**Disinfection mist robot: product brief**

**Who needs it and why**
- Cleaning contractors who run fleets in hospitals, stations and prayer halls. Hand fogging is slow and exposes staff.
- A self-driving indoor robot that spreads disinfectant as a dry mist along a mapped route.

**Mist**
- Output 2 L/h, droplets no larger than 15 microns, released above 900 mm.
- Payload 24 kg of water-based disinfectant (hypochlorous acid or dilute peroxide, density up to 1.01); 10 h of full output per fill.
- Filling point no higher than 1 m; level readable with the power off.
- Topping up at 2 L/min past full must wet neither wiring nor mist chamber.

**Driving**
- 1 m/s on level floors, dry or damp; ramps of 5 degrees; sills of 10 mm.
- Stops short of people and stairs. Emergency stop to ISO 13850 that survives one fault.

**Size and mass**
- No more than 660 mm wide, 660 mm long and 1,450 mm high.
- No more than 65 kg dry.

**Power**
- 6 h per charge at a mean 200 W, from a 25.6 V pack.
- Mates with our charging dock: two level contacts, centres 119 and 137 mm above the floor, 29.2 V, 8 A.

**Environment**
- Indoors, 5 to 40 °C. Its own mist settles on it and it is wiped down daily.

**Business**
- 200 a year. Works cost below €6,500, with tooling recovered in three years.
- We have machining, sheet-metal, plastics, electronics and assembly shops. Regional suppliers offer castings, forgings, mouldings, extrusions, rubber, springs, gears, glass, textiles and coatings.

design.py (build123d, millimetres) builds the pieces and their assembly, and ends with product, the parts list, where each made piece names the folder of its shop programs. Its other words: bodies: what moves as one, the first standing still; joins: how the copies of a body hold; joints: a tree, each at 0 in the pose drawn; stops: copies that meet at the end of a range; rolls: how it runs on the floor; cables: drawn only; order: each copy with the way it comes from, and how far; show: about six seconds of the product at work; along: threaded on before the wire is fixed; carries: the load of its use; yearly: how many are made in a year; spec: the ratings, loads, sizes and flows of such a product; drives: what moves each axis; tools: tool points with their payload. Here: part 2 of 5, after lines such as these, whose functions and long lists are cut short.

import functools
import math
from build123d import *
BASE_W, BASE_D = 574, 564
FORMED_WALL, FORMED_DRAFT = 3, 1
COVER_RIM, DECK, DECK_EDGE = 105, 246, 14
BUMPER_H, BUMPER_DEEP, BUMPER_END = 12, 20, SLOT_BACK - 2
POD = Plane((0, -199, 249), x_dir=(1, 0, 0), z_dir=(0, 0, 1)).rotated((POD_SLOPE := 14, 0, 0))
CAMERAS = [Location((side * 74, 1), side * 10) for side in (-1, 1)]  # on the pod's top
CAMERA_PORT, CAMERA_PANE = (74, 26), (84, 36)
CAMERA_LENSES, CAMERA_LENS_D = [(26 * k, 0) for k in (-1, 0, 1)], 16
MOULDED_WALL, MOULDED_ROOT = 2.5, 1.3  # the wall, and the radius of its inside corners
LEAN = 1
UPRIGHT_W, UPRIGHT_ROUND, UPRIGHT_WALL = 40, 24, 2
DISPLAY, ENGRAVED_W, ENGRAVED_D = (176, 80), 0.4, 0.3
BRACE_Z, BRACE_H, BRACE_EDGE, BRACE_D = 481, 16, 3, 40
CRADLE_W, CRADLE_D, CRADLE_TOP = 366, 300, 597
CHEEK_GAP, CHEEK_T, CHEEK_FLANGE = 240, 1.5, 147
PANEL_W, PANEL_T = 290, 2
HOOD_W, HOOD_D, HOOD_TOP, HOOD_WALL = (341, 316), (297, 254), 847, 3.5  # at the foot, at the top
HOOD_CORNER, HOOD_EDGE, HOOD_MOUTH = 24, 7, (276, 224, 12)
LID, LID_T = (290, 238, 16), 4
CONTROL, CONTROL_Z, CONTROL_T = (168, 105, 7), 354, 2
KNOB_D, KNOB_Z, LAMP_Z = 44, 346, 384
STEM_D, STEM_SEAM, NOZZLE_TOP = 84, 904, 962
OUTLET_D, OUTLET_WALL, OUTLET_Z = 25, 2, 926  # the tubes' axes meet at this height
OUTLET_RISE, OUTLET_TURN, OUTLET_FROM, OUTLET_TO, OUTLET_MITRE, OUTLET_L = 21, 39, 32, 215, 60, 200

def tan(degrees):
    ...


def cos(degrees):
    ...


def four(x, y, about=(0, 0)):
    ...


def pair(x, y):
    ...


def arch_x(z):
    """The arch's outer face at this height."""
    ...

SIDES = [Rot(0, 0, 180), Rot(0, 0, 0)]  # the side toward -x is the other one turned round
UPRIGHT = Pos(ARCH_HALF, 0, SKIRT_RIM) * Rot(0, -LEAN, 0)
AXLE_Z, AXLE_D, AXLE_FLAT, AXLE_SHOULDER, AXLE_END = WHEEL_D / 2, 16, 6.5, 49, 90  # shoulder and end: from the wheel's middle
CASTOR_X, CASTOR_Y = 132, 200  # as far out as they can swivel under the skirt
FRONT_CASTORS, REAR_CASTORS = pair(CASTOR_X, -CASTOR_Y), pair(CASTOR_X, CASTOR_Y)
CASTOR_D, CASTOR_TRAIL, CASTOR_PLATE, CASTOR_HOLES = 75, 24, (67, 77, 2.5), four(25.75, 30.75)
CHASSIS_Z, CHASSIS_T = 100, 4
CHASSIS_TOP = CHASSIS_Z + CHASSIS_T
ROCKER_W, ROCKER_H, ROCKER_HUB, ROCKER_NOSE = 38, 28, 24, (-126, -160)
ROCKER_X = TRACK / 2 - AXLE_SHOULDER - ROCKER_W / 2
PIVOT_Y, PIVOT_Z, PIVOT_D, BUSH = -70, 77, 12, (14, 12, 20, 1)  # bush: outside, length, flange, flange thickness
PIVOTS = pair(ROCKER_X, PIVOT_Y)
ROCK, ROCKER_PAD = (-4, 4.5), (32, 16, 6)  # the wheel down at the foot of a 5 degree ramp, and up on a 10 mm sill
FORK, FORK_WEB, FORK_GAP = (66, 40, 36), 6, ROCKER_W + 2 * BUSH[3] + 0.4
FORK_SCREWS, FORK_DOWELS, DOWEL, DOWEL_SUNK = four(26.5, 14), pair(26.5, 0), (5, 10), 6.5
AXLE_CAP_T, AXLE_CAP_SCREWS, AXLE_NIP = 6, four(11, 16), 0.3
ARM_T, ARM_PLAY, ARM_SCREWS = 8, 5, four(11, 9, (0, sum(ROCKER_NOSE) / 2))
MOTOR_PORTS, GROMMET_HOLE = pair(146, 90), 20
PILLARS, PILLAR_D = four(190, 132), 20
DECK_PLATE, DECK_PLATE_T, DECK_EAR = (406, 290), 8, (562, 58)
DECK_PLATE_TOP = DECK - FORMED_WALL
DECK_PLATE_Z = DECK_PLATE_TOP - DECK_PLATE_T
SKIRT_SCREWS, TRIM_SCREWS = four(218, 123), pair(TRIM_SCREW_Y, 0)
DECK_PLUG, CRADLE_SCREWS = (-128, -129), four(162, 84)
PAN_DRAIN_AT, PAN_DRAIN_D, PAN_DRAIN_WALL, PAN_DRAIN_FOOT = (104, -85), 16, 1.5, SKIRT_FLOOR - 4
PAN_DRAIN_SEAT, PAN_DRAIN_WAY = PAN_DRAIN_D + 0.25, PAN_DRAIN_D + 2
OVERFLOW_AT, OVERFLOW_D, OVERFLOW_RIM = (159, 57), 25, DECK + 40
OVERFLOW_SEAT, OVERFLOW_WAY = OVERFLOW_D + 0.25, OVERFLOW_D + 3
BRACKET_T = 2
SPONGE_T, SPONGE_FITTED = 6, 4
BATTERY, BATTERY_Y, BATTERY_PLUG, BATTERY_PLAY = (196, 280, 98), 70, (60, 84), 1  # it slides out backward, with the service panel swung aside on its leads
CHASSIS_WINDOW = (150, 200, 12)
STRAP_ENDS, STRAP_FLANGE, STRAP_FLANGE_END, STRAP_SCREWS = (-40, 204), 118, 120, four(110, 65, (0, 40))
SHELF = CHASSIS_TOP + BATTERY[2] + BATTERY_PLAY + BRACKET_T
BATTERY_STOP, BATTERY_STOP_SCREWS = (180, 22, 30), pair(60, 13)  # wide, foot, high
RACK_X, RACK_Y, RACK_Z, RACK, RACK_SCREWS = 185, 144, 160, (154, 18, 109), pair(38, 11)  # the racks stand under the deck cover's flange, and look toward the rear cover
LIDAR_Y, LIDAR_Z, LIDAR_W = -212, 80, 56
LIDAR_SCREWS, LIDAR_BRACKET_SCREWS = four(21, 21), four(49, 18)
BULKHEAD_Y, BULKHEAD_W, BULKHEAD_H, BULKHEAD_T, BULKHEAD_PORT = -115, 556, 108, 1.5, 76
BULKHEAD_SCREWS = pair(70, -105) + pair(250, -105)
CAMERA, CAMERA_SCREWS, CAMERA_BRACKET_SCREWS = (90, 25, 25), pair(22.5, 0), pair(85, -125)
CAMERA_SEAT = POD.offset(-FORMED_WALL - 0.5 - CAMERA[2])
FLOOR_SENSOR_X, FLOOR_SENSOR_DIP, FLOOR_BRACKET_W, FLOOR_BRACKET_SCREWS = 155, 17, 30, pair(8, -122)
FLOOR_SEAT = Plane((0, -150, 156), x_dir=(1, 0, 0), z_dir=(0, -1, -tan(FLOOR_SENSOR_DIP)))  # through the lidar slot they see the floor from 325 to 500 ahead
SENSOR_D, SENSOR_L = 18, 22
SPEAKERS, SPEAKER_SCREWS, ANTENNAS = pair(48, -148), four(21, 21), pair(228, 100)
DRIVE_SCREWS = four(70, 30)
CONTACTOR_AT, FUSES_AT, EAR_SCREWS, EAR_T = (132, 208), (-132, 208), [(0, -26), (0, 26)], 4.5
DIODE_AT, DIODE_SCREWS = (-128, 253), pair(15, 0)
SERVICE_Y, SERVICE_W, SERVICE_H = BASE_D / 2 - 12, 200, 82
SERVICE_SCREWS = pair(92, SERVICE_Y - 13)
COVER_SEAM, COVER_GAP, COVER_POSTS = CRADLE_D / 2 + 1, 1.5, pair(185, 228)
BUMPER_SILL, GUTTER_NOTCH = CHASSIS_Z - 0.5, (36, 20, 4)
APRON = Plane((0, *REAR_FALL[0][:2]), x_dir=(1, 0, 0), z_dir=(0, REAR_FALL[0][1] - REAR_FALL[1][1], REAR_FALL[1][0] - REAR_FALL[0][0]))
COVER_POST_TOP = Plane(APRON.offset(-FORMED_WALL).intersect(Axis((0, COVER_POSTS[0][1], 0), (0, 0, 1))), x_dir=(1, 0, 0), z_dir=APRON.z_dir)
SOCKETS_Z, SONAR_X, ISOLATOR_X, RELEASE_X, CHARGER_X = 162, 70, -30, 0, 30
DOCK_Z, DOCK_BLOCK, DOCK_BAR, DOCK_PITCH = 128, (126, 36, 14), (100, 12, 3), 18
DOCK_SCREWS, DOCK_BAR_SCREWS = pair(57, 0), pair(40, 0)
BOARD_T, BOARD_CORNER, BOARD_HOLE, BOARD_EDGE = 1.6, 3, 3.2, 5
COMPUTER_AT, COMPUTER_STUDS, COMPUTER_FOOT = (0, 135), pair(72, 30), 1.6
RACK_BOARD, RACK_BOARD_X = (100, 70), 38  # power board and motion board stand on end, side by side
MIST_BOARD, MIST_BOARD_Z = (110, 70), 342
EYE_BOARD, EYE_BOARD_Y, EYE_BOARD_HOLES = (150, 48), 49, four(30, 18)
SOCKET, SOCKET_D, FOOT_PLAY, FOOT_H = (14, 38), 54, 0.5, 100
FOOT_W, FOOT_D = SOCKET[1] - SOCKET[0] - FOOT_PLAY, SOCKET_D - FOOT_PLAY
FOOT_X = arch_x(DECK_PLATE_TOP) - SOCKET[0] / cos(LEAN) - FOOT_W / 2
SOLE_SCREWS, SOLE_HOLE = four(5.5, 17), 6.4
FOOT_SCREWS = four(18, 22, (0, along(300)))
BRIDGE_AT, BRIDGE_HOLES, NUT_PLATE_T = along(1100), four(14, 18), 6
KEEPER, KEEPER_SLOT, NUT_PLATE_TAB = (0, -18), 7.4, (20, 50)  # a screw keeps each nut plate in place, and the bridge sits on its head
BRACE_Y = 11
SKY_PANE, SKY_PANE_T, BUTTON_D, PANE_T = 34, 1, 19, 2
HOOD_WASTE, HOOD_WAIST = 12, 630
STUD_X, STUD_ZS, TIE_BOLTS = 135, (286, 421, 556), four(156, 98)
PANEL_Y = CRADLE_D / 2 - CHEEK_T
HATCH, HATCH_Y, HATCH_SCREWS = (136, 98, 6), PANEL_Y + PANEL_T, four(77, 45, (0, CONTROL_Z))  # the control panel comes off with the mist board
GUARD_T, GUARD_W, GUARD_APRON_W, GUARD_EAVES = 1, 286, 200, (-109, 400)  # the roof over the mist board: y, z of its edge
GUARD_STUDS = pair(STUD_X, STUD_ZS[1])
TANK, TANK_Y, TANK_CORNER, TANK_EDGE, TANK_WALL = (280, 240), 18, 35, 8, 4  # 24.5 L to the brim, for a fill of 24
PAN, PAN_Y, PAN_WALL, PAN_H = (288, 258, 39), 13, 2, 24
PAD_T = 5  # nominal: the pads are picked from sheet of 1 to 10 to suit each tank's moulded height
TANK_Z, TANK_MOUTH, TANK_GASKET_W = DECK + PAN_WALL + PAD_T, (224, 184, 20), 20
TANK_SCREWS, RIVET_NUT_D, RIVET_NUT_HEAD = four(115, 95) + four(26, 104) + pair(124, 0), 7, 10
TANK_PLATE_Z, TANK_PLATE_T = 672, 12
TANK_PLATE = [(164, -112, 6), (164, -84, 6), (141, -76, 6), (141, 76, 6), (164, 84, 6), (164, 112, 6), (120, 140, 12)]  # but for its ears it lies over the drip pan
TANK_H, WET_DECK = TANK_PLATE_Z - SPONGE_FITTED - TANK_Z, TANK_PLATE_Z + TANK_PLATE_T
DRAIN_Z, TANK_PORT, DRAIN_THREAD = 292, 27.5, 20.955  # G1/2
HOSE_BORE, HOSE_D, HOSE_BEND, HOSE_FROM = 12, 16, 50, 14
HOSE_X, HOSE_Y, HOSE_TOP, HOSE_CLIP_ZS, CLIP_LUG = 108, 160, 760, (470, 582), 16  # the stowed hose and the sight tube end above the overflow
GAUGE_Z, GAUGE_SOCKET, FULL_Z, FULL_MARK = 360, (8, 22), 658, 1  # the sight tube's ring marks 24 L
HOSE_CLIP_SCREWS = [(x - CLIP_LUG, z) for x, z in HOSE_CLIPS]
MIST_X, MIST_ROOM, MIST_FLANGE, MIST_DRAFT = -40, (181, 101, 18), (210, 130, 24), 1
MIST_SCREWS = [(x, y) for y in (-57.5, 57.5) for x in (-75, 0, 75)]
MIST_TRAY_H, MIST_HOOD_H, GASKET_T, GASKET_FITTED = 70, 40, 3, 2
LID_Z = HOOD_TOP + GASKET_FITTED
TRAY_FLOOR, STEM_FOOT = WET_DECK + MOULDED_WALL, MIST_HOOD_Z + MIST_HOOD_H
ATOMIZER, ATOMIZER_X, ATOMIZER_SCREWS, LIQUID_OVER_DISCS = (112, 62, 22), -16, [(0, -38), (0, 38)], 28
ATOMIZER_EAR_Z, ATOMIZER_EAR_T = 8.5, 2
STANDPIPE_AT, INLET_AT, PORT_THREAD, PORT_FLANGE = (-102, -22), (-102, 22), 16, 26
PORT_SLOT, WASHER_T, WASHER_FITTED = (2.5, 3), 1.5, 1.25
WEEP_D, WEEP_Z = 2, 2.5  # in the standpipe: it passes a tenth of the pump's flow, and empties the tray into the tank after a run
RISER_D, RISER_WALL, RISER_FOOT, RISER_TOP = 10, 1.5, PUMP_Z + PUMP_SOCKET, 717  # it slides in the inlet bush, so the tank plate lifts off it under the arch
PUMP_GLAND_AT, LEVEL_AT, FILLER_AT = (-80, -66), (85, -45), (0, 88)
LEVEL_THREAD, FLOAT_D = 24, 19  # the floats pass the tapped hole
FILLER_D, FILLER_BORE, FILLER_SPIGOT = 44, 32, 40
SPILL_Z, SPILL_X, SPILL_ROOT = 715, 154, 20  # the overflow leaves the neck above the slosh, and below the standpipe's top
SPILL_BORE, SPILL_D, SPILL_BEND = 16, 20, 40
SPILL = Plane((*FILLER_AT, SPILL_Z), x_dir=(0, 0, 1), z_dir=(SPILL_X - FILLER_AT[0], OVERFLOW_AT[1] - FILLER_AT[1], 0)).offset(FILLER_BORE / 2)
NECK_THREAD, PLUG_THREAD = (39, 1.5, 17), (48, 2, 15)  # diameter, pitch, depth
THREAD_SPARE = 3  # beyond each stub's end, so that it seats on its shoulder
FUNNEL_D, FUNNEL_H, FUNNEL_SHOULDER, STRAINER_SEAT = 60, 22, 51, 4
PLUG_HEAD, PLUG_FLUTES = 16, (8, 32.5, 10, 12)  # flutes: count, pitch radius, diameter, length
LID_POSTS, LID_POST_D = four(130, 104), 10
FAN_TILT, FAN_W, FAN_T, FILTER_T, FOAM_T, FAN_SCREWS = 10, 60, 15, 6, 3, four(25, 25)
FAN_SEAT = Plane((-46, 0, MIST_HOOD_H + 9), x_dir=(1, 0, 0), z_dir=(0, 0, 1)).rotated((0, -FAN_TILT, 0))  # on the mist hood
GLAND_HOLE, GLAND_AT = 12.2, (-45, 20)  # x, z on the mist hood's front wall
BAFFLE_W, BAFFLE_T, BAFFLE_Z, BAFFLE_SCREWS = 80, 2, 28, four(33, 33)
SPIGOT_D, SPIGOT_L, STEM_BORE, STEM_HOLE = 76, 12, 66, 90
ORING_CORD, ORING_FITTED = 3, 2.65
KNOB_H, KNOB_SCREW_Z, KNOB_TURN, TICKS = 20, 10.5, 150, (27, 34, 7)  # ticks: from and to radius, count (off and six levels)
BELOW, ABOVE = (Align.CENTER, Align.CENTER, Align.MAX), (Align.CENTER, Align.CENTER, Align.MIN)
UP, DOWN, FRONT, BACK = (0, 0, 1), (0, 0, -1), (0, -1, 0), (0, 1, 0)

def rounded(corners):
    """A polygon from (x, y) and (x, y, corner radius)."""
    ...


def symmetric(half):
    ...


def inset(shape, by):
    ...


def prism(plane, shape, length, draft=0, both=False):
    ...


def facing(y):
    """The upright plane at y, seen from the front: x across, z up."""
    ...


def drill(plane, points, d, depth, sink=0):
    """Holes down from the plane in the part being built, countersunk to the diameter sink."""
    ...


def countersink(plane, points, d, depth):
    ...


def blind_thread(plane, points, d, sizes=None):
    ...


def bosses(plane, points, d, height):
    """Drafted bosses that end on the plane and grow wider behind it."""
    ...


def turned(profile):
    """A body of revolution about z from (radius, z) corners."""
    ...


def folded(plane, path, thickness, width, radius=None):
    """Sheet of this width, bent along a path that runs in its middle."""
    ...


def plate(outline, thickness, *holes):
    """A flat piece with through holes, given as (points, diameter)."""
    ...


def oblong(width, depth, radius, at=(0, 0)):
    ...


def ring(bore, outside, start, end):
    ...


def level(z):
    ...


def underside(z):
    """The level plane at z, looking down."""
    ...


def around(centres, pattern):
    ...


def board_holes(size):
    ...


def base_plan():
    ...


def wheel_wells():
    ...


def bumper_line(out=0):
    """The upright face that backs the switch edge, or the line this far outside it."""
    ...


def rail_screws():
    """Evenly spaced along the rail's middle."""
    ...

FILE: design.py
def make_camera_pane():
    with BuildPart() as pane:
        with BuildSketch():
            SlotOverall(*CAMERA_PANE)
        extrude(amount=PANE_T)
        drill(level(PANE_T), CAMERA_LENSES, CAMERA_LENS_D + 0.2, PANE_T)
    return pane.part


def make_camera_lens():
    """A flat, clear cover in the dark pane; the camera behind it has its own optics."""
    with BuildPart() as lens:
        Cylinder(CAMERA_LENS_D / 2, PANE_T, align=ABOVE)
    return lens.part


def make_sky_pane():
    with BuildPart() as pane:
        Cylinder(SKY_PANE / 2, SKY_PANE_T, align=ABOVE)
    return pane.part


# ---------------------------------------------------------------- cabinet


@functools.cache
def hood_body(wall=0):
    """The hood as it is moulded, with a floor that is cut off; this far inside its outer face."""
    low, high = CRADLE_TOP - HOOD_WASTE + wall, HOOD_TOP - wall
    with BuildPart() as body:
        with Locations((0, 0, low)):
            Box(2 * CRADLE_W, 2 * CRADLE_D, high - low, align=ABOVE)
        for plane, (foot, top) in ((Plane.XZ, HOOD_W), (Plane.YZ, HOOD_D)):
            fall, rise = (foot - top) / 2, HOOD_TOP - HOOD_WAIST
            bow = (rise**2 + fall**2) / (2 * fall)
            with BuildSketch(plane):
                with BuildLine():
                    for side in (-1, 1):
                        CenterArc((side * (foot / 2 - bow), HOOD_WAIST), bow - wall, 90 - side * 94, side * 17)
                    for end in (0, -1):
                        Line(*[v.center() for v in vertices().group_by(Axis.Y)[end]])
                make_face()
            extrude(amount=CRADLE_W, both=True, mode=Mode.INTERSECT)
        fillet([e for e in body.edges() if e.bounding_box().size.Z > 100], HOOD_CORNER - wall)
        fillet([e for e in body.edges() if e.bounding_box().size.Z < 1], HOOD_EDGE - wall)
    return body.part


def make_hood():
    with BuildPart() as hood:
        add(hood_body())
        add(hood_body(HOOD_WALL), mode=Mode.SUBTRACT)
        with BuildSketch(Plane.XY.offset(HOOD_TOP)):
            RectangleRounded(*HOOD_MOUTH)
        extrude(amount=-2 * HOOD_WALL, mode=Mode.SUBTRACT)
        split(bisect_by=Plane.XY.offset(CRADLE_TOP))
    return hood.part


def make_cheek():
    """Origin: the middle of the outer face's lower edge."""
    t, high, half = CHEEK_T, CRADLE_TOP - DECK, CRADLE_D / 2
    back, flange = (CHEEK_GAP - CRADLE_W) / 2, CHEEK_FLANGE - CRADLE_W / 2
    screws, ties = ([(x - CRADLE_W / 2, y) for x, y in points if x > 0] for points in (CRADLE_SCREWS, TIE_BOLTS))
    with BuildPart() as cheek:
        add(folded(level(high / 2), [(back, t / 2 - half), (-t / 2, t / 2 - half), (-t / 2, half - t / 2), (back, half - t / 2)], t, high))
        with Locations((0, 0, 0), (0, 0, high)):  # bend reliefs
            Box(4 * t, CRADLE_D - 7, 6 * t, mode=Mode.SUBTRACT)
        add(folded(Plane.XZ, [(flange, t / 2), (-t / 2, t / 2), (-t / 2, high - t / 2), (flange, high - t / 2)], t, CRADLE_D - 11))
        drill(level(t), screws, 6.6, t)
        drill(level(high), screws, 12, t)  # the driver's way to the deck screws
        drill(level(high), ties, CLINCH[6][0], t)
        with BuildSketch():  # the overflow's way
            with Locations((flange, OVERFLOW_AT[1])):
                SlotCenterToCenter(2 * (OVERFLOW_AT[0] - CHEEK_FLANGE), OVERFLOW_WAY)
        extrude(amount=high, mode=Mode.SUBTRACT)
        drill(Plane.YZ, pair(BRACE_Y, BRACE_Z - DECK), 5.5, t)
        drill(facing(-half), [(STUD_X - CRADLE_W / 2, z - DECK) for z in STUD_ZS], 4, CRADLE_D)  # flush studs under the coat
    return cheek.part


def cabinet_panel(*holes):
    """Origin: the middle of the lower edge; y runs up."""
    high = CRADLE_TOP - DECK
    studs = [(x, z) for x in (-STUD_X, STUD_X) for z in STUD_ZS]
    return plate(oblong(PANEL_W, high - 0.6, 2, (0, high / 2)), PANEL_T, *[(around([(0, -DECK)], points), d) for points, d in ((studs, 4.8), *holes)])


def make_front_panel():
    with BuildPart() as panel:
        add(cabinet_panel((HATCH_SCREWS, CLINCH[4][0])))
        add(prism(Plane.XY, oblong(*HATCH, (0, CONTROL_Z - DECK)), PANEL_T), mode=Mode.SUBTRACT)
    return panel.part


def control_layer(thickness, *holes):
    """Origin: the knob's axis; y runs up."""
    return plate(oblong(*CONTROL, (0, CONTROL_Z - KNOB_Z)), thickness, *[(around([(0, -KNOB_Z)], points), d) for points, d in (([(0, LAMP_Z)], 8.3), *holes)])


def make_control_plate():
    return control_layer(PANEL_T, (HATCH_SCREWS, 4.5), ([(0, KNOB_Z)], 7.3), ([(7.8, KNOB_Z)], 3), (around([(0, MIST_BOARD_Z)], board_holes(MIST_BOARD)), 4.2))


def make_rear_panel():
    with BuildPart() as panel:
        add(cabinet_panel(([(0, DRAIN_Z), (0, GAUGE_Z)], 34), ([(-x, z) for x, z in HOSE_CLIP_SCREWS], CLINCH[4][0])))
        with BuildSketch():
            with Locations((0, 290)), GridLocations(70, 11, 3, 6):
                SlotOverall(58, 5)
        extrude(amount=PANEL_T, mode=Mode.SUBTRACT)
    return panel.part


def make_splash_guard():
    """A roof and an apron that lead drips past the mist board into the drip pan"""
    t, stud_z, (eaves_y, eaves_z) = GUARD_T, STUD_ZS[1], GUARD_EAVES
    y = PANEL_T - PANEL_Y + t / 2
    with BuildPart() as guard:
        add(folded(Plane.YZ, [(y, stud_z + 10), (y, stud_z - 12), (eaves_y, eaves_z), (eaves_y, DECK + PAN_H - 6)], t, GUARD_W))
        with Locations((0, 0, stud_z - 8)), GridLocations(GUARD_W, 0, 2, 1):  # the cables' way round its ends
            Box(GUARD_W - GUARD_APRON_W, CRADLE_D, stud_z, align=BELOW, mode=Mode.SUBTRACT)
        drill(facing(y - t / 2), GUARD_STUDS, 4.8, t)
    return guard.part


def make_control_panel():
    inner, outer, count = TICKS
    with BuildPart() as panel:
        add(control_layer(CONTROL_T, ([(0, KNOB_Z)], 20), (HATCH_SCREWS, 8.4)))  # holes for the nut and the screws' heads
        with BuildSketch(level(CONTROL_T)):
            with PolarLocations((inner + outer) / 2, count, 90 - KNOB_TURN, 2 * KNOB_TURN, endpoint=True):
                Rectangle(outer - inner, ENGRAVED_W)
        extrude(amount=-ENGRAVED_D, mode=Mode.SUBTRACT)
    return panel.part


KNOB_OUTSIDE = [(KNOB_D / 2 - 0.5, 0), (KNOB_D / 2, 0.5), (KNOB_D / 2, KNOB_H, 2.5), (0, KNOB_H)]
KNOB_RECESS, KNOB_BORE, KNOB_MARK = (14, 3), (6.05, 16), [(0, 15)]


def make_knob():
    with BuildPart() as knob:
        add(turned([(0, 0)] + KNOB_OUTSIDE))
        drill(underside(0), [(0, 0)], *KNOB_RECESS)
        drill(underside(0), [(0, 0)], *KNOB_BORE)  # for a 6 mm D shaft
        drill(facing(-KNOB_D / 2), [(0, KNOB_SCREW_Z)], 4, KNOB_D / 2)
        drill(level(KNOB_H), KNOB_MARK, 4, 1)
    return knob.part


def brace_end():
    """The face that a brace turns to the leaning upright."""
    return Plane((arch_x(BRACE_Z) - UPRIGHT_W / cos(LEAN) - CRADLE_W / 2, 0, 0), x_dir=(0, 1, 0), z_dir=(1, 0, tan(LEAN)))


def make_brace():
    with BuildPart() as brace:
        add(prism(Plane.YZ, oblong(BRACE_D, BRACE_H, BRACE_EDGE), 100))
        split(bisect_by=brace_end(), keep=Keep.BOTTOM)
        for end in (-Plane.YZ, brace_end()):
            blind_thread(end, pair(BRACE_Y, 0), 5)
    return brace.part


def make_lid():
    with BuildPart() as lid:
        add(plate(oblong(*LID), LID_T, ([(0, 0)], STEM_HOLE), ([FILLER_AT], NECK_THREAD[0] + 1.5)))
        countersink(level(LID_T), LID_POSTS, 4, LID_T)
    return lid.part


def make_lid_gasket():
    with BuildPart() as gasket:
        with BuildSketch():
            add(inset(oblong(*LID), 0.5))
            RectangleRounded(*HOOD_MOUTH[:2], 56, mode=Mode.SUBTRACT)
            with Locations(*LID_POSTS):  # the posts keep it in place
                Circle(LID_POST_D / 2, mode=Mode.SUBTRACT)
        extrude(amount=GASKET_T)
    return gasket.part


def spigot(d):
    """From its end: a spigot for a bore of d, with a lead-in and a groove that squeezes its O-ring lightly enough for a hand to pull it."""
    r, root = d / 2 - 0.15, d / 2 - ORING_FITTED
    return [(r - 1, 0), (r, 1), (r, 4), (root, 4), (root, 8), (r, 8), (r, SPIGOT_L)]


STEM_H, STEM_COLLAR = STEM_SEAM - STEM_FOOT, LID_Z - STEM_FOOT - 4
STEM_OUTSIDE = spigot(SPIGOT_D) + [(STEM_D / 2 + 2, SPIGOT_L), (STEM_D / 2 + 2, STEM_COLLAR), (STEM_D / 2, STEM_COLLAR), (STEM_D / 2, STEM_H - 0.8), (STEM_D / 2 - 0.8, STEM_H)]
STEM_INSIDE = [(STEM_BORE / 2, 0), (STEM_BORE / 2, 16), (SPIGOT_D / 2, 22), (SPIGOT_D / 2, STEM_H - 2), (SPIGOT_D / 2 + 0.8, STEM_H)]


def make_stem():
    return turned(STEM_OUTSIDE + STEM_INSIDE[::-1])


NOZZLE_FOOT = STEM_SEAM - SPIGOT_L
NOZZLE_H = NOZZLE_TOP - NOZZLE_FOOT
NOZZLE_OUTSIDE = spigot(SPIGOT_D) + [(STEM_D / 2 - 0.8, SPIGOT_L), (STEM_D / 2, SPIGOT_L + 0.8), (STEM_D / 2, NOZZLE_H, 4), (0, NOZZLE_H)]
NOZZLE_INSIDE = [(STEM_BORE / 2, 0), (STEM_BORE / 2, NOZZLE_H - 5), (0, NOZZLE_H - 5)]
OUTLET_SOCKET = OUTLET_D + 0.25  # room for the cement
OUTLETS = [Pos(0, 0, OUTLET_Z - NOZZLE_FOOT) * Rot(0, 0, OUTLET_TURN + 90 * k) * Rot(0, 90 - OUTLET_RISE, 0) for k in range(4)]


def make_nozzle_cap():
    with BuildPart() as cap:
        add(turned(NOZZLE_OUTSIDE + NOZZLE_INSIDE[::-1]))
        for outlet in OUTLETS:
            drill(Plane(outlet).offset(52), [(0, 0)], OUTLET_SOCKET, 30)
    return cap.part


def make_outlet_tube():
    with BuildPart() as tube:
        add(ring(OUTLET_D - 2 * OUTLET_WALL, OUTLET_D, 0, OUTLET_TO))
        split(bisect_by=Plane((0, 0, OUTLET_TO - OUTLET_FROM), z_dir=(-tan(OUTLET_MITRE), 0, 1)), keep=Keep.BOTTOM)
        split(bisect_by=level(OUTLET_L), keep=Keep.BOTTOM)  # a blunt tip
    return tube.part


# ---------------------------------------------------------------- tank and mist unit


def pan_body(wall=0, above=10):
    draft = 2
    with BuildPart() as body:
        add(prism(level(wall), inset(oblong(*PAN, (0, PAN_Y)), wall), PAN_H + above - wall, -draft))
        fillet(body.edges().group_by(Axis.Z)[0], 6 - wall)
    return body.part


def make_drip_pan():
    with BuildPart() as pan:
        add(pan_body(above=0))
        add(pan_body(PAN_WALL), mode=Mode.SUBTRACT)
        drill(level(PAN_WALL), [PAN_DRAIN_AT], PAN_DRAIN_SEAT, PAN_WALL)
    return pan.part


PAN_DRAIN_L = DECK + PAN_WALL - PAN_DRAIN_FOOT


def make_pan_drain():
    """It leads what the drip pan catches through the base to the floor."""
    return ring(PAN_DRAIN_D - 2 * PAN_DRAIN_WALL, PAN_DRAIN_D, 0, PAN_DRAIN_L)


OVERFLOW_L = OVERFLOW_RIM - PAN_DRAIN_FOOT


def make_overflow_pipe():
    """It takes the overflow hose's end, and leads an overfill through the base to the floor."""
    return ring(OVERFLOW_D - 2 * PAN_DRAIN_WALL, OVERFLOW_D, 0, OVERFLOW_L)


SIGHT_FOOT = GAUGE_Z + GAUGE_SOCKET[0]
SIGHT_L, SIGHT_MARK = HOSE_TOP - SIGHT_FOOT, FULL_Z - SIGHT_FOOT


def make_sight_tube():
    """It stands behind the cabinet, under the filler, and shows the level with the power off."""
    with BuildPart() as tube:
        add(ring(HOSE_BORE, HOSE_D, 0, SIGHT_L))
        add(ring(HOSE_D - 2 * ENGRAVED_D, HOSE_D, SIGHT_MARK, SIGHT_MARK + FULL_MARK), mode=Mode.SUBTRACT)
    return tube.part


def make_tank_pad():
    return plate(oblong(186, 44, 10), PAD_T)


@functools.cache
def tank_body(wall=0):
    """The tank as a solid, this far inside its outer face. Its flutes stiffen the walls and damp the slosh."""
    with BuildSketch() as plan:
        RectangleRounded(*TANK, TANK_CORNER)
        with Locations(*four(55, TANK[1] / 2 + 6), *four(TANK[0] / 2 + 6, 45)):
            Circle(16, mode=Mode.SUBTRACT)
        fillet(plan.vertices(Select.LAST).filter_by(lambda v: abs(abs(v.X) - TANK[0] / 2) < 0.01 or abs(abs(v.Y) - TANK[1] / 2) < 0.01), 14)
    with BuildPart() as body:
        add(prism(level(wall), inset(plan.sketch, wall), TANK_H - 2 * wall))
        fillet(body.edges().group_by(Axis.Z)[0] + body.edges().group_by(Axis.Z)[-1], TANK_EDGE - wall)
    return body.part


TANK_BACK, TANK_PORTS = Plane((0, TANK[1] / 2, -TANK_Z), x_dir=(-1, 0, 0), z_dir=BACK), [(0, DRAIN_Z), (0, GAUGE_Z)]


def make_tank():
    with BuildPart() as tank:
        add(tank_body())
        add(tank_body(TANK_WALL), mode=Mode.SUBTRACT)
        add(prism(level(TANK_H), oblong(*TANK_MOUTH), -TANK_WALL - 1), mode=Mode.SUBTRACT)
        drill(TANK_BACK, TANK_PORTS, TANK_PORT, TANK_WALL + 1)
        drill(level(TANK_H), TANK_SCREWS, RIVET_NUT_D, TANK_WALL + 1)
    return tank.part


def make_tank_gasket():
    with BuildPart() as gasket:
        with BuildSketch():
            add(inset(oblong(*TANK_MOUTH), -TANK_GASKET_W))
            RectangleRounded(*TANK_MOUTH, mode=Mode.SUBTRACT)
            with Locations(*TANK_SCREWS):  # the rivet nuts' heads place it and set its squeeze
                Circle(RIVET_NUT_HEAD / 2, mode=Mode.SUBTRACT)
        extrude(amount=SPONGE_T)
    return gasket.part


STANDOFF_THREAD = (3.3, 8.5, 9.7)  # blind, so that no liquid passes the gasket
TANK_PLATE_TAPS = [([PUMP_GLAND_AT], 12), ([LEVEL_AT], LEVEL_THREAD), ([STANDPIPE_AT, INLET_AT], PORT_THREAD)]


def make_tank_plate():
    with BuildPart() as top:
        add(plate(rounded(symmetric(TANK_PLATE)), TANK_PLATE_T, (TIE_BOLTS, 6.6), ([FILLER_AT], FILLER_SPIGOT + 0.3), *TANK_PLATE_TAPS))
        blind_thread(level(TANK_PLATE_T), around([(MIST_X, 0)], MIST_SCREWS), 4, STANDOFF_THREAD)
        countersink(underside(0), LID_POSTS, 4, TANK_PLATE_T)
        countersink(level(TANK_PLATE_T), around([(0, TANK_Y)], TANK_SCREWS), 5, TANK_PLATE_T)
    return top.part


def mist_cup(height, wall):
    """The outside of a flanged cup that stands on z = 0 mouth down, or with wall the room in it."""
    with BuildPart() as cup:
        add(prism(Plane.XY, inset(oblong(*MIST_ROOM), wall), height - wall, MIST_DRAFT))
        fillet(cup.edges().group_by(Axis.Z)[-1], 4 - wall)
        if not wall:
            add(prism(Plane.XY, oblong(*MIST_FLANGE), MOULDED_WALL))
    return cup.part


def make_mist_tray():
    """Drawn mouth down, as it lies in its mould."""
    height = MIST_TRAY_H + MOULDED_WALL
    with BuildPart() as tray:
        add(mist_cup(height, 0))
        add(mist_cup(height, MOULDED_WALL), mode=Mode.SUBTRACT)
        drill(level(MOULDED_WALL), MIST_SCREWS, 4.5, MOULDED_WALL)
        drill(level(height), around([(-MIST_X, 0)], [STANDPIPE_AT, INLET_AT]), PORT_THREAD + 0.5, MOULDED_WALL)
        seat, screws = underside(MIST_TRAY_H - ATOMIZER_EAR_Z), around([(ATOMIZER_X - MIST_X, 0)], ATOMIZER_SCREWS)
        bosses(seat, screws, 6.5, ATOMIZER_EAR_Z + 0.5)
        drill(seat, screws, 2.7, ATOMIZER_EAR_Z)
    return tray.part


def make_mist_gasket():
    with BuildPart() as gasket:
        add(plate(oblong(*MIST_FLANGE), GASKET_T, (MIST_SCREWS, 4.5)))
        add(prism(Plane.XY, inset(oblong(*MIST_ROOM), MOULDED_WALL), GASKET_T), mode=Mode.SUBTRACT)
    return gasket.part


def mist_hood_body(wall=0):
    """The mist hood with the fan's sloping seat as a solid, this far inside its outer face."""
    with BuildPart() as seat:
        add(prism(level(MIST_HOOD_H - 5), inset(oblong(70, 70, 6, (FAN_SEAT.origin.X, 0)), wall), 30, MIST_DRAFT))
        split(bisect_by=FAN_SEAT.offset(-wall), keep=Keep.BOTTOM)
    with BuildPart() as body:
        add(mist_cup(MIST_HOOD_H, wall))
        add(seat.part)
    return body.part


GLAND_WALL = Plane((0, -MIST_ROOM[1] / 2, 0), x_dir=(1, 0, 0), z_dir=(0, -1, tan(MIST_DRAFT)))


def mist_hood_moulding():
    roof, stem, r = MIST_HOOD_H - MOULDED_WALL, (-MIST_X, 0), SPIGOT_D / 2
    with BuildPart() as hood:
        add(mist_hood_body())
        add(mist_hood_body(MOULDED_WALL), mode=Mode.SUBTRACT)
        with Locations((*stem, MIST_HOOD_H)):  # socket for the stem
            add(turned([(r - 0.05, 0), (r + 2.7, 0), (r + 2.5, SPIGOT_L - 0.5), (r + 0.8, SPIGOT_L - 0.5), (r + 0.05, SPIGOT_L - 2.5)]))
        drill(level(MIST_HOOD_H), [stem], STEM_BORE, MOULDED_WALL)
        drill(level(MIST_HOOD_H + 20), [(FAN_SEAT.origin.X, 0)], FAN_W - 6, 20)
        drill(level(MOULDED_WALL), MIST_SCREWS, 4.5, MOULDED_WALL)
        with BuildSketch(Plane.XZ):  # a curtain that drives the air low over the liquid
            Polygon((-7.1, 2), (-5.9, 2), (-5.55, roof + 0.5), (-7.45, roof + 0.5), align=None)
        extrude(amount=MIST_ROOM[1] / 2 - 2, both=True)
        bosses(underside(BAFFLE_Z), around([stem], BAFFLE_SCREWS), 6.5, roof - BAFFLE_Z + 0.5)
        drill(underside(BAFFLE_Z), around([stem], BAFFLE_SCREWS), 2.7, roof - BAFFLE_Z)
    return hood.part


def make_mist_hood():
    with BuildPart() as hood:
        add(mist_hood_moulding())
        drill(FAN_SEAT, FAN_SCREWS, 4.5, MOULDED_WALL)
        drill(GLAND_WALL.offset(1), [GLAND_AT], GLAND_HOLE, 5)
    return hood.part


def make_baffle():
    return plate(oblong(BAFFLE_W, BAFFLE_W, 7), BAFFLE_T, (BAFFLE_SCREWS, 3.9))


def tray_port(top):
    """Outside of a bush that screws through the tray into the tank plate; z = 0 under its flange."""
    r, flange = PORT_THREAD / 2, PORT_FLANGE / 2
    return [(r - 1.2, -15), (r, -13.8), (r, -3), (r - 1.1, -3), (r - 1.1, 0), (flange, 0), (flange, 6), (r + 1, 6), (r + 1, top - 0.5), (r + 0.5, top)]


STANDPIPE_OUTSIDE, STANDPIPE_BORE = tray_port(ATOMIZER[2] + LIQUID_OVER_DISCS - WASHER_FITTED), 10
INLET_OUTSIDE, INLET_BORE = tray_port(14), RISER_D + 0.1


def bored(outside, bore):
    return turned([(bore / 2, outside[0][1]), *outside, (bore / 2, outside[-1][1])])


def slotted(outside, bore):
    with BuildPart() as bush:
        add(bored(outside, bore))
        with Locations((0, 0, outside[-1][1])):  # for a screwdriver
            Box(PORT_FLANGE, *PORT_SLOT, align=BELOW, mode=Mode.SUBTRACT)
    return bush.part


def make_standpipe():
    with BuildPart() as pipe:
        add(slotted(STANDPIPE_OUTSIDE, STANDPIPE_BORE))
        drill(facing(-PORT_FLANGE / 2), [(0, WEEP_Z)], WEEP_D, PORT_FLANGE / 2)
    return pipe.part


def make_inlet_bush():
    return slotted(INLET_OUTSIDE, INLET_BORE)


def make_port_washer():
    return ring(PORT_THREAD + 0.3, PORT_FLANGE, 0, WASHER_T)


def make_riser():
    return ring(RISER_D - 2 * RISER_WALL, RISER_D, 0, RISER_TOP - RISER_FOOT)


def minor(d, pitch):
    return round(d - 1.08 * pitch, 1)


def sealed_stub(d, pitch, length):
    """From its end: a thread, its relief, and a shoulder on z = 0 that sets the squeeze of the sponge ring round it."""
    r, root = d / 2, d / 2 - 0.75 * pitch
    return [(r - pitch, -length), (r, pitch - length), (r, -2 * pitch), (root, -2 * pitch), (root, 0), (FUNNEL_SHOULDER / 2, 0), (FUNNEL_SHOULDER / 2, GASKET_FITTED), (FUNNEL_D / 2, GASKET_FITTED)]


def threaded_mouth(top, d, pitch, depth, floor):
    """From the top: an inside thread, and its run-out down to a floor round the filler's bore."""
    core = minor(d, pitch) / 2
    return [(d / 2, top), (d / 2, top - depth), (core, top - depth), (core, floor), (FILLER_BORE / 2, floor)]


NECK_H, NECK_FOOT = LID_Z - WET_DECK, -TANK_PLATE_T - 12  # its spigot reaches into the tank's mouth
NECK_OUTSIDE = [(FILLER_SPIGOT / 2 - 1, NECK_FOOT), (FILLER_SPIGOT / 2, NECK_FOOT + 1), (FILLER_SPIGOT / 2, 0), (FILLER_D / 2, 0), (FILLER_D / 2, NECK_H)]
NECK_INSIDE = threaded_mouth(NECK_H, *NECK_THREAD, NECK_H - 20)
NECK_SPILL = Plane(Pos(*FILLER_AT, WET_DECK).inverse() * SPILL.location).offset((FILLER_D - FILLER_BORE) / 2)


def make_filler_neck():
    with BuildPart() as neck:
        add(turned(NECK_OUTSIDE + NECK_INSIDE + [(FILLER_BORE / 2, NECK_FOOT)]))
        drill(NECK_SPILL, [(0, 0)], SPILL_ROOT, FILLER_BORE / 2)
    return neck.part


SPILL_TAIL, SPILL_L, SPILL_WAY = 14, 40, 12.5
SPILL_OUTSIDE = [(SPILL_ROOT / 2 - 0.6, 0), (SPILL_ROOT / 2 - 0.1, 0.5), (SPILL_ROOT / 2 - 0.1, SPILL_TAIL), (SPILL_BORE / 2 + 0.25, SPILL_TAIL), (SPILL_BORE / 2 + 0.25, SPILL_L - 3), (SPILL_BORE / 2 - 0.5, SPILL_L)]


def make_overflow_spigot():
    return bored(SPILL_OUTSIDE, SPILL_WAY)


FUNNEL_FOOT = THREAD_SPARE - LID_T - NECK_THREAD[2]
FUNNEL_OUTSIDE = sealed_stub(*NECK_THREAD[:2], -FUNNEL_FOOT) + [(FUNNEL_D / 2, FUNNEL_H)]
FUNNEL_INSIDE = threaded_mouth(FUNNEL_H, *PLUG_THREAD, STRAINER_SEAT)

def make_filler_funnel():
    """It screws through the lid into the neck and seals on the lid, so that what is spilt runs off outside."""
    return turned(FUNNEL_OUTSIDE + FUNNEL_INSIDE + [(FILLER_BORE / 2, FUNNEL_FOOT)])


PLUG_FOOT, PLUG_H = THREAD_SPARE - PLUG_THREAD[2], GASKET_FITTED + PLUG_HEAD
PLUG_OUTSIDE = sealed_stub(*PLUG_THREAD[:2], -PLUG_FOOT) + [(FUNNEL_D / 2, PLUG_H - 1), (FUNNEL_D / 2 - 1, PLUG_H)]


def make_filler_plug():
    count, radius, d, length = PLUG_FLUTES
    with BuildPart() as plug:
        add(bored(PLUG_OUTSIDE, 0))
        with Locations((0, 0, PLUG_H)), PolarLocations(radius, count):
            Cylinder(d / 2, length, align=BELOW, mode=Mode.SUBTRACT)
    return plug.part


def make_filler_seal():
    return ring(FUNNEL_SHOULDER - 0.6, FUNNEL_D, 0, GASKET_T)


def rod_outside(d, length):
    return [(d / 2 - 0.5, 0), (d / 2, 0.5), (d / 2, length - 0.5), (d / 2 - 0.5, length)]


def tapped_both_ends(outside, d):
    with BuildPart() as rod:
        add(bored(outside, 0))
        blind_thread(underside(outside[0][1]), [(0, 0)], d)
        blind_thread(level(outside[-1][1]), [(0, 0)], d)
    return rod.part


LID_POST_OUTSIDE = rod_outside(LID_POST_D, LID_Z - WET_DECK)


def make_lid_post():
    return tapped_both_ends(LID_POST_OUTSIDE, 4)


# ---------------------------------------------------------------- chassis and suspension

BATTERY_STOPS = [Pos(0, BATTERY_Y, CHASSIS_TOP) * turn * Pos(0, BATTERY[1] / 2 + SPONGE_FITTED) for turn in SIDES]  # front, rear
CHASSIS_NUTS, DOWEL_SLIP = around(REAR_CASTORS, CASTOR_HOLES) + around(PIVOTS, FORK_SCREWS), DOWEL[0] + 0.1
CHASSIS_TAPS = [
    (around(SPEAKERS, SPEAKER_SCREWS), 3),
    (SKIRT_SCREWS + BULKHEAD_SCREWS + SERVICE_SCREWS + around([(0, LIDAR_Y)], LIDAR_BRACKET_SCREWS) + around([CONTACTOR_AT, FUSES_AT], EAR_SCREWS), 4),
    (STRAP_SCREWS + around(pair(RACK_X, RACK_Y), RACK_SCREWS) + around([DIODE_AT], DIODE_SCREWS), 4),
    ([tuple((stop * Pos(*screw)).position)[:2] for stop in BATTERY_STOPS for screw in BATTERY_STOP_SCREWS], 5),
]


def arm_outline():
    """The left castor arm, about the castor's swivel."""
    (x, y), nose, root = (v / 2 for v in CASTOR_PLATE[:2]), ROCKER_X - CASTOR_X, ROCKER_NOSE[0] + CASTOR_Y
    return rounded([(-x, -y, 6), (x, -y, 6), (nose + ROCKER_W / 2, y, 20), (nose + ROCKER_W / 2, root, 4), (nose - ROCKER_W / 2, root, 4), (-x, y, 6)])


def make_chassis_plate():
    with BuildSketch() as arm_ways:
        with Locations(FRONT_CASTORS[1]):
            add(inset(arm_outline(), -ARM_PLAY))
        mirror(about=Plane.YZ)
    with BuildSketch() as outline:
        add(inset(base_plan(), FORMED_WALL + 1.2))
        split(bisect_by=facing(BUMPER_END), keep=Keep.BOTTOM)
        add(bumper_line())
        with Locations(*pair(BASE_W / 2, COVER_SEAM + 6)):  # under the rear gutter's ends
            RectangleRounded(*GUTTER_NOTCH, mode=Mode.SUBTRACT)
        with Locations((0, BATTERY_Y)):
            RectangleRounded(*CHASSIS_WINDOW, mode=Mode.SUBTRACT)
        add([wheel_wells(), arm_ways.sketch], mode=Mode.SUBTRACT)
        with GridLocations(2 * ROCKER_X, 0, 2, 1):  # for a rocker's hub
            RectangleRounded(ROCKER_W + 12, 2 * ROCKER_HUB + 8, 4, mode=Mode.SUBTRACT)
        with Locations((0, LIDAR_Y)):
            RectangleRounded(LIDAR_W + 4, LIDAR_W + 4, 4, mode=Mode.SUBTRACT)
    return plate(
        outline.sketch, CHASSIS_T, (CHASSIS_NUTS, CLINCH[6][0]), (PILLARS + COVER_POSTS, 6.6), (rail_screws(), 4.5), (around(PIVOTS, FORK_DOWELS), DOWEL_SLIP), *CHASSIS_TAPS,
        (SPEAKERS, 44), (MOTOR_PORTS, GROMMET_HOLE), ([PAN_DRAIN_AT], PAN_DRAIN_WAY), ([OVERFLOW_AT], OVERFLOW_WAY),
    )


DECK_PLATE_TAPS = [(CAMERA_BRACKET_SCREWS + around(pair(FLOOR_SENSOR_X, 0), FLOOR_BRACKET_SCREWS), 4), (CRADLE_SCREWS, 6), ([DECK_PLUG], 16)]


def make_deck_plate():
    (x, y), (tip, ear) = (v / 2 for v in DECK_PLATE), (v / 2 for v in DECK_EAR)
    duct = FOOT_X - FOOT_W / 2 + 1  # the ears are wide up to the head cables' way
    with BuildSketch() as outline:
        add(rounded(symmetric([(x, -y, 12), (x, -70, 10), (duct, -62, 8), (duct, -ear, 4), (tip, -ear, 3), (tip, ear, 3), (duct, ear, 4), (duct, 62, 8), (x, 70, 10), (x, y, 12)])))
    with BuildPart() as deck:
        add(plate(outline.sketch, DECK_PLATE_T, (around(pair(FOOT_X, 0), SOLE_SCREWS), SOLE_HOLE), ([PAN_DRAIN_AT], PAN_DRAIN_WAY), ([OVERFLOW_AT], OVERFLOW_WAY), *DECK_PLATE_TAPS))
        countersink(level(DECK_PLATE_T), PILLARS, 6, DECK_PLATE_T)
    return deck.part


PILLAR_OUTSIDE = rod_outside(PILLAR_D, DECK_PLATE_Z - CHASSIS_TOP)


def make_pillar():
    return tapped_both_ends(PILLAR_OUTSIDE, 6)


COVER_POST_END = Plane((0, 0, COVER_POST_TOP.origin.Z - CHASSIS_TOP), x_dir=(1, 0, 0), z_dir=APRON.z_dir).offset(-0.2)  # the screws draw the cover down on it
COVER_POST_THREADS = [(underside(0), 6), (COVER_POST_END, 4)]


def make_cover_post():
    with BuildPart() as post:
        Cylinder(PILLAR_D / 2, DECK - CHASSIS_TOP, align=ABOVE)
        split(bisect_by=COVER_POST_END, keep=Keep.BOTTOM)
        for end, d in COVER_POST_THREADS:
            blind_thread(end, [(0, 0)], d)
    return post.part


ROCKER_SOLE, ROCKER_TOP, ROCKER_EYE = AXLE_NIP - AXLE_FLAT, CHASSIS_Z - AXLE_Z, (PIVOT_Y, PIVOT_Z - AXLE_Z)
ROCKER_THREADS = [(underside(ROCKER_SOLE), AXLE_CAP_SCREWS), (level(ROCKER_TOP), ARM_SCREWS)]


def rocker_outline():
    """Seen along the axle, which lies at the origin. The sole stops short of the axle's flat, so that the cap squeezes it."""
    sole, top, r, hub, (step, tip) = ROCKER_SOLE, ROCKER_TOP, AXLE_D / 2 + 0.02, ROCKER_HUB, ROCKER_NOSE
    belly, back = ROCKER_EYE[1] - ROCKER_H / 2, ROCKER_EYE[1] + ROCKER_H / 2
    seat = symmetric([(-r - 0.8, sole), (-r, sole + 0.8), (-r, 0)])
    upper = [(hub, sole, 1), (hub, top, 4), (-hub, top, 1), (-hub, back, 7), (step, back, 7), (step, top, 1), (tip, top, 1)]
    lower = [(tip, sole, 4), (step - 6, belly, 20), (-2 * hub, belly, 20), (-hub - 4, sole, 7)]  # the nose clears the castor's swing
    with BuildSketch() as outline:
        add(rounded(seat + upper + lower))
        Circle(r, mode=Mode.SUBTRACT)
    return outline.sketch


def make_rocker():
    with BuildPart() as rocker:
        add(prism(Plane.YZ, rocker_outline(), ROCKER_W / 2, both=True))
        for i in (-1, 1):  # H7 for the bushes
            drill(Plane((i * ROCKER_W / 2, *ROCKER_EYE), z_dir=(i, 0, 0)), [(0, 0)], BUSH[0], ROCKER_W, sink=BUSH[0] + 1)
        for face, points in ROCKER_THREADS:
            blind_thread(face, points, 6)
    return rocker.part


def make_axle_cap():
    return plate(oblong(ROCKER_W, 2 * ROCKER_HUB, 4), AXLE_CAP_T, (AXLE_CAP_SCREWS, 6.6))


ARM_BOLTS = around([(ROCKER_X - CASTOR_X, CASTOR_Y)], ARM_SCREWS)


def make_castor_arm():
    """The right one is the left one turned over."""
    return plate(arm_outline(), ARM_T, (ARM_BOLTS, 6.6), (CASTOR_HOLES, 6))


FORK_CORNER, FORK_LEAD = 3, 0.8


def make_pivot_fork():
    """Origin: the middle of the face that lies under the chassis."""
    width, length, high = FORK
    with BuildPart() as fork:
        add(prism(Plane.XY, oblong(width, length, FORK_CORNER), -high))
        add(prism(Plane.XZ, rounded(symmetric([(FORK_GAP / 2, -FORK_WEB), (FORK_GAP / 2, FORK_LEAD - high), (FORK_GAP / 2 + FORK_LEAD, -high)])), length, both=True), mode=Mode.SUBTRACT)
        drill(Plane.YZ.offset(width / 2), [(0, PIVOT_Z - CHASSIS_Z)], PIVOT_D, width, sink=PIVOT_D + 1)  # H7
        drill(Plane.XY, FORK_SCREWS, 6.6, high)
        drill(Plane.XY, FORK_DOWELS, DOWEL[0], DOWEL_SUNK)
        drill(Plane.XY, FORK_DOWELS, DOWEL[0] - 0.2, DOWEL_SUNK + 1)
    return fork.part


CIRCLIP_GROOVE, CIRCLIP_SLOT, CIRCLIP_T = 11.5, 1.1, 1  # DIN 471, 12 x 1
PIN_R, PIN_GROOVE, PIN_HALF = PIVOT_D / 2 - 0.03, FORK[0] / 2 + 0.1, FORK[0] / 2 + 4
PIN_END = [(PIN_R, PIN_GROOVE), (CIRCLIP_GROOVE / 2, PIN_GROOVE), (CIRCLIP_GROOVE / 2, PIN_GROOVE + CIRCLIP_SLOT), (PIN_R, PIN_GROOVE + CIRCLIP_SLOT), (PIN_R, PIN_HALF - 1), (PIN_R - 0.5, PIN_HALF)]


def make_pivot_pin():
    return bored([(r, -z) for r, z in PIN_END[::-1]] + PIN_END, 0)


def make_rocker_pad():
    return plate(oblong(*ROCKER_PAD[:2], 2), ROCKER_PAD[2])


def hat(half, flange, crown, width):
    """A hat section whose flanges lie on z = 0 and whose crown's underside lies at the height crown."""
    t = BRACKET_T
    return folded(Plane.XZ, symmetric([(-flange, t / 2), (-half - t / 2, t / 2), (-half - t / 2, crown + t / 2)]), t, width)


def angle(width, foot, high):
    """An angle whose leg stands from y = 0 back, and whose foot runs on toward +y."""
    t = BRACKET_T
    return folded(Plane.YZ, [(t / 2, high), (t / 2, t / 2), (foot, t / 2)], t, width)


def make_battery_stop():
    with BuildPart() as stop:
        add(angle(*BATTERY_STOP))
        drill(level(BRACKET_T), BATTERY_STOP_SCREWS, 5.5, BRACKET_T)
    return stop.part


def make_battery_pad():
    return plate(oblong(BATTERY_STOP[0] - 10, 12, 3), SPONGE_T)


def make_battery_strap():
    """A tunnel for the battery, which carries the computer."""
    (start, end), top = STRAP_ENDS, SHELF - CHASSIS_TOP
    with BuildPart() as strap:
        with Locations((0, (start + end) / 2)):
            add(hat(BATTERY[0] / 2 + BATTERY_PLAY, STRAP_FLANGE, top - BRACKET_T, end - start))
        with Locations((0, STRAP_FLANGE_END)):  # clear of the racks and the castors' nuts
            Box(2 * STRAP_FLANGE, end, 10, align=(Align.CENTER, Align.MIN, Align.MIN), mode=Mode.SUBTRACT)
        drill(level(BRACKET_T), STRAP_SCREWS, 5, BRACKET_T)
        drill(level(top), around([COMPUTER_AT], COMPUTER_STUDS), 4, BRACKET_T)
    return strap.part


RACK_STANDOFFS = around(pair(RACK_BOARD_X, 0), board_holes(RACK_BOARD[::-1]))


def make_rack():
    """One carries the two boards, the other the servo drive."""
    with BuildPart() as rack:
        add(angle(*RACK))
        drill(level(BRACKET_T), RACK_SCREWS, 4.5, BRACKET_T)
        for points, d in ((RACK_STANDOFFS, 4.2), (DRIVE_SCREWS, CLINCH[4][0])):
            drill(facing(0), around([(0, RACK_Z - CHASSIS_TOP)], points), d, BRACKET_T)
    return rack.part


def make_lidar_bracket():
    crown = LIDAR_Z - CHASSIS_Z
    with BuildPart() as bracket:
        add(hat(LIDAR_W / 2 + 5, 57, crown, LIDAR_W))
        drill(level(BRACKET_T), LIDAR_BRACKET_SCREWS, 4.8, BRACKET_T)
        drill(level(crown + BRACKET_T), LIDAR_SCREWS, 3.4, BRACKET_T)
    return bracket.part


def make_bulkhead():
    t = BULKHEAD_T
    with BuildPart() as wall:
        add(folded(Plane.YZ, [(t / 2, BULKHEAD_H), (t / 2, t / 2), (17, t / 2)], t, BULKHEAD_W))
        drill(level(t), around([(0, -BULKHEAD_Y)], BULKHEAD_SCREWS), 4.5, t)
        drill(Plane.XZ, [(0, BULKHEAD_PORT)], GROMMET_HOLE, t)
    return wall.part


def make_camera_bracket():
    t, middle = BRACKET_T, CAMERA_SEAT.offset(-BRACKET_T / 2)
    tip, z = middle.from_local_coords((0, -20)), DECK_PLATE_Z - BRACKET_T / 2
    with BuildPart() as bracket:
        add(folded(Plane.YZ, [(tip.Y, tip.Z), (tip.Y + (z - tip.Z) / tan(POD_SLOPE), z), (CAMERA_BRACKET_SCREWS[0][1] + 20, z)], t, 212))
        drill(level(DECK_PLATE_Z), CAMERA_BRACKET_SCREWS, 4.5, t)
        for camera in CAMERAS:
            drill(Plane(CAMERA_SEAT.location * camera), CAMERA_SCREWS, 3.4, t)
            drill(Plane(CAMERA_SEAT.location * camera), [(0, 0)], 14, t)
    return bracket.part


def make_floor_bracket():
    t = BRACKET_T
    tip, knee = (FLOOR_SEAT.offset(-t / 2).from_local_coords((0, v)) for v in (-FLOOR_BRACKET_W / 2, FLOOR_BRACKET_W))
    y, z = FLOOR_BRACKET_SCREWS[0][1], DECK_PLATE_Z - t / 2
    with BuildPart() as bracket:
        add(folded(Plane.YZ, [(tip.Y, tip.Z), (knee.Y, knee.Z), (y - 16, z), (y + 10, z)], t, FLOOR_BRACKET_W))
        drill(level(DECK_PLATE_Z), FLOOR_BRACKET_SCREWS, 4.5, t)
        drill(FLOOR_SEAT, [(0, 0)], SENSOR_D + 0.2, t)
    return bracket.part


DOCK_BARS = [(0, -DOCK_PITCH / 2), (0, DOCK_PITCH / 2)]


def make_service_panel():
    t, row, dock = BRACKET_T, SOCKETS_Z - CHASSIS_TOP, [(0, DOCK_Z - CHASSIS_TOP)]
    with BuildPart() as panel:
        add(folded(Plane.YZ, [(-t / 2, SERVICE_H), (-t / 2, t / 2), (-20, t / 2)], t, SERVICE_W))
        drill(level(t), around([(0, -SERVICE_Y)], SERVICE_SCREWS), 4.5, t)
        for points, d in ((pair(SONAR_X, row), SENSOR_D + 0.2), ([(ISOLATOR_X, row)], 22.3), ([(RELEASE_X, row)], BUTTON_D + 0.2), ([(CHARGER_X, row)], 20.2), (around(dock, DOCK_SCREWS), 4.5), (around(around(dock, DOCK_BARS), DOCK_BAR_SCREWS), 11)):
            drill(facing(-t), points, d, t)
    return panel.part


def make_dock_block():
    with BuildPart() as block:
        Box(*DOCK_BLOCK, align=ABOVE)
        drill(level(DOCK_BLOCK[2]), DOCK_SCREWS, 4, DOCK_BLOCK[2])
        drill(level(DOCK_BLOCK[2]), around(DOCK_BARS, DOCK_BAR_SCREWS), 3.4, DOCK_BLOCK[2])
    return block.part


def make_dock_contact():
    with BuildPart() as bar:
        add(prism(Plane.XY, oblong(*DOCK_BAR[:2], 3), DOCK_BAR[2]))
        countersink(level(DOCK_BAR[2]), DOCK_BAR_SCREWS, 3, DOCK_BAR[2])
    return bar.part


def circuit_board(size, holes=None):
    return plate(oblong(*size, BOARD_CORNER), BOARD_T, (holes or board_holes(size), BOARD_HOLE))


def make_power_board():
    return circuit_board(RACK_BOARD)


def make_motion_board():
    return circuit_board(RACK_BOARD)


def make_mist_board():
    return circuit_board(MIST_BOARD)


def make_eye_board():
    return circuit_board(EYE_BOARD, EYE_BOARD_HOLES)


# ---------------------------------------------------------------- inside the arch

FOOT = Pos(FOOT_X, 0, DECK_PLATE_TOP)
FOOT_FLANK = Plane(FOOT.inverse() * UPRIGHT * Plane.YZ.offset(-SOCKET[0]).location)


def foot_outline():
    half = [(FOOT_W / 2, 0), (FOOT_W / 2, FOOT_H - 3), (FOOT_W / 2 - 1, FOOT_H)]
    return rounded([(x - z * tan(LEAN), z) for x, z in symmetric(half)])


def make_arch_foot():
    with BuildPart() as foot:
        add(prism(Plane.XZ, foot_outline(), FOOT_D / 2, both=True))
        blind_thread(underside(0), SOLE_SCREWS, 6)
        blind_thread(FOOT_FLANK, FOOT_SCREWS, 6)
    return foot.part


def make_nut_plate():
    """The socket guides its edges; its tab stands out of the upright, to hold it by."""
    half, (tab, top) = SOCKET_D / 2 - FOOT_PLAY, NUT_PLATE_TAB
    outline = rounded(symmetric([(half, -half, 4), (half, half, 4), (tab / 2, half, 4), (tab / 2, top, 4)]))
    return plate(outline, NUT_PLATE_T, (BRIDGE_HOLES, 5), ([KEEPER], 4))
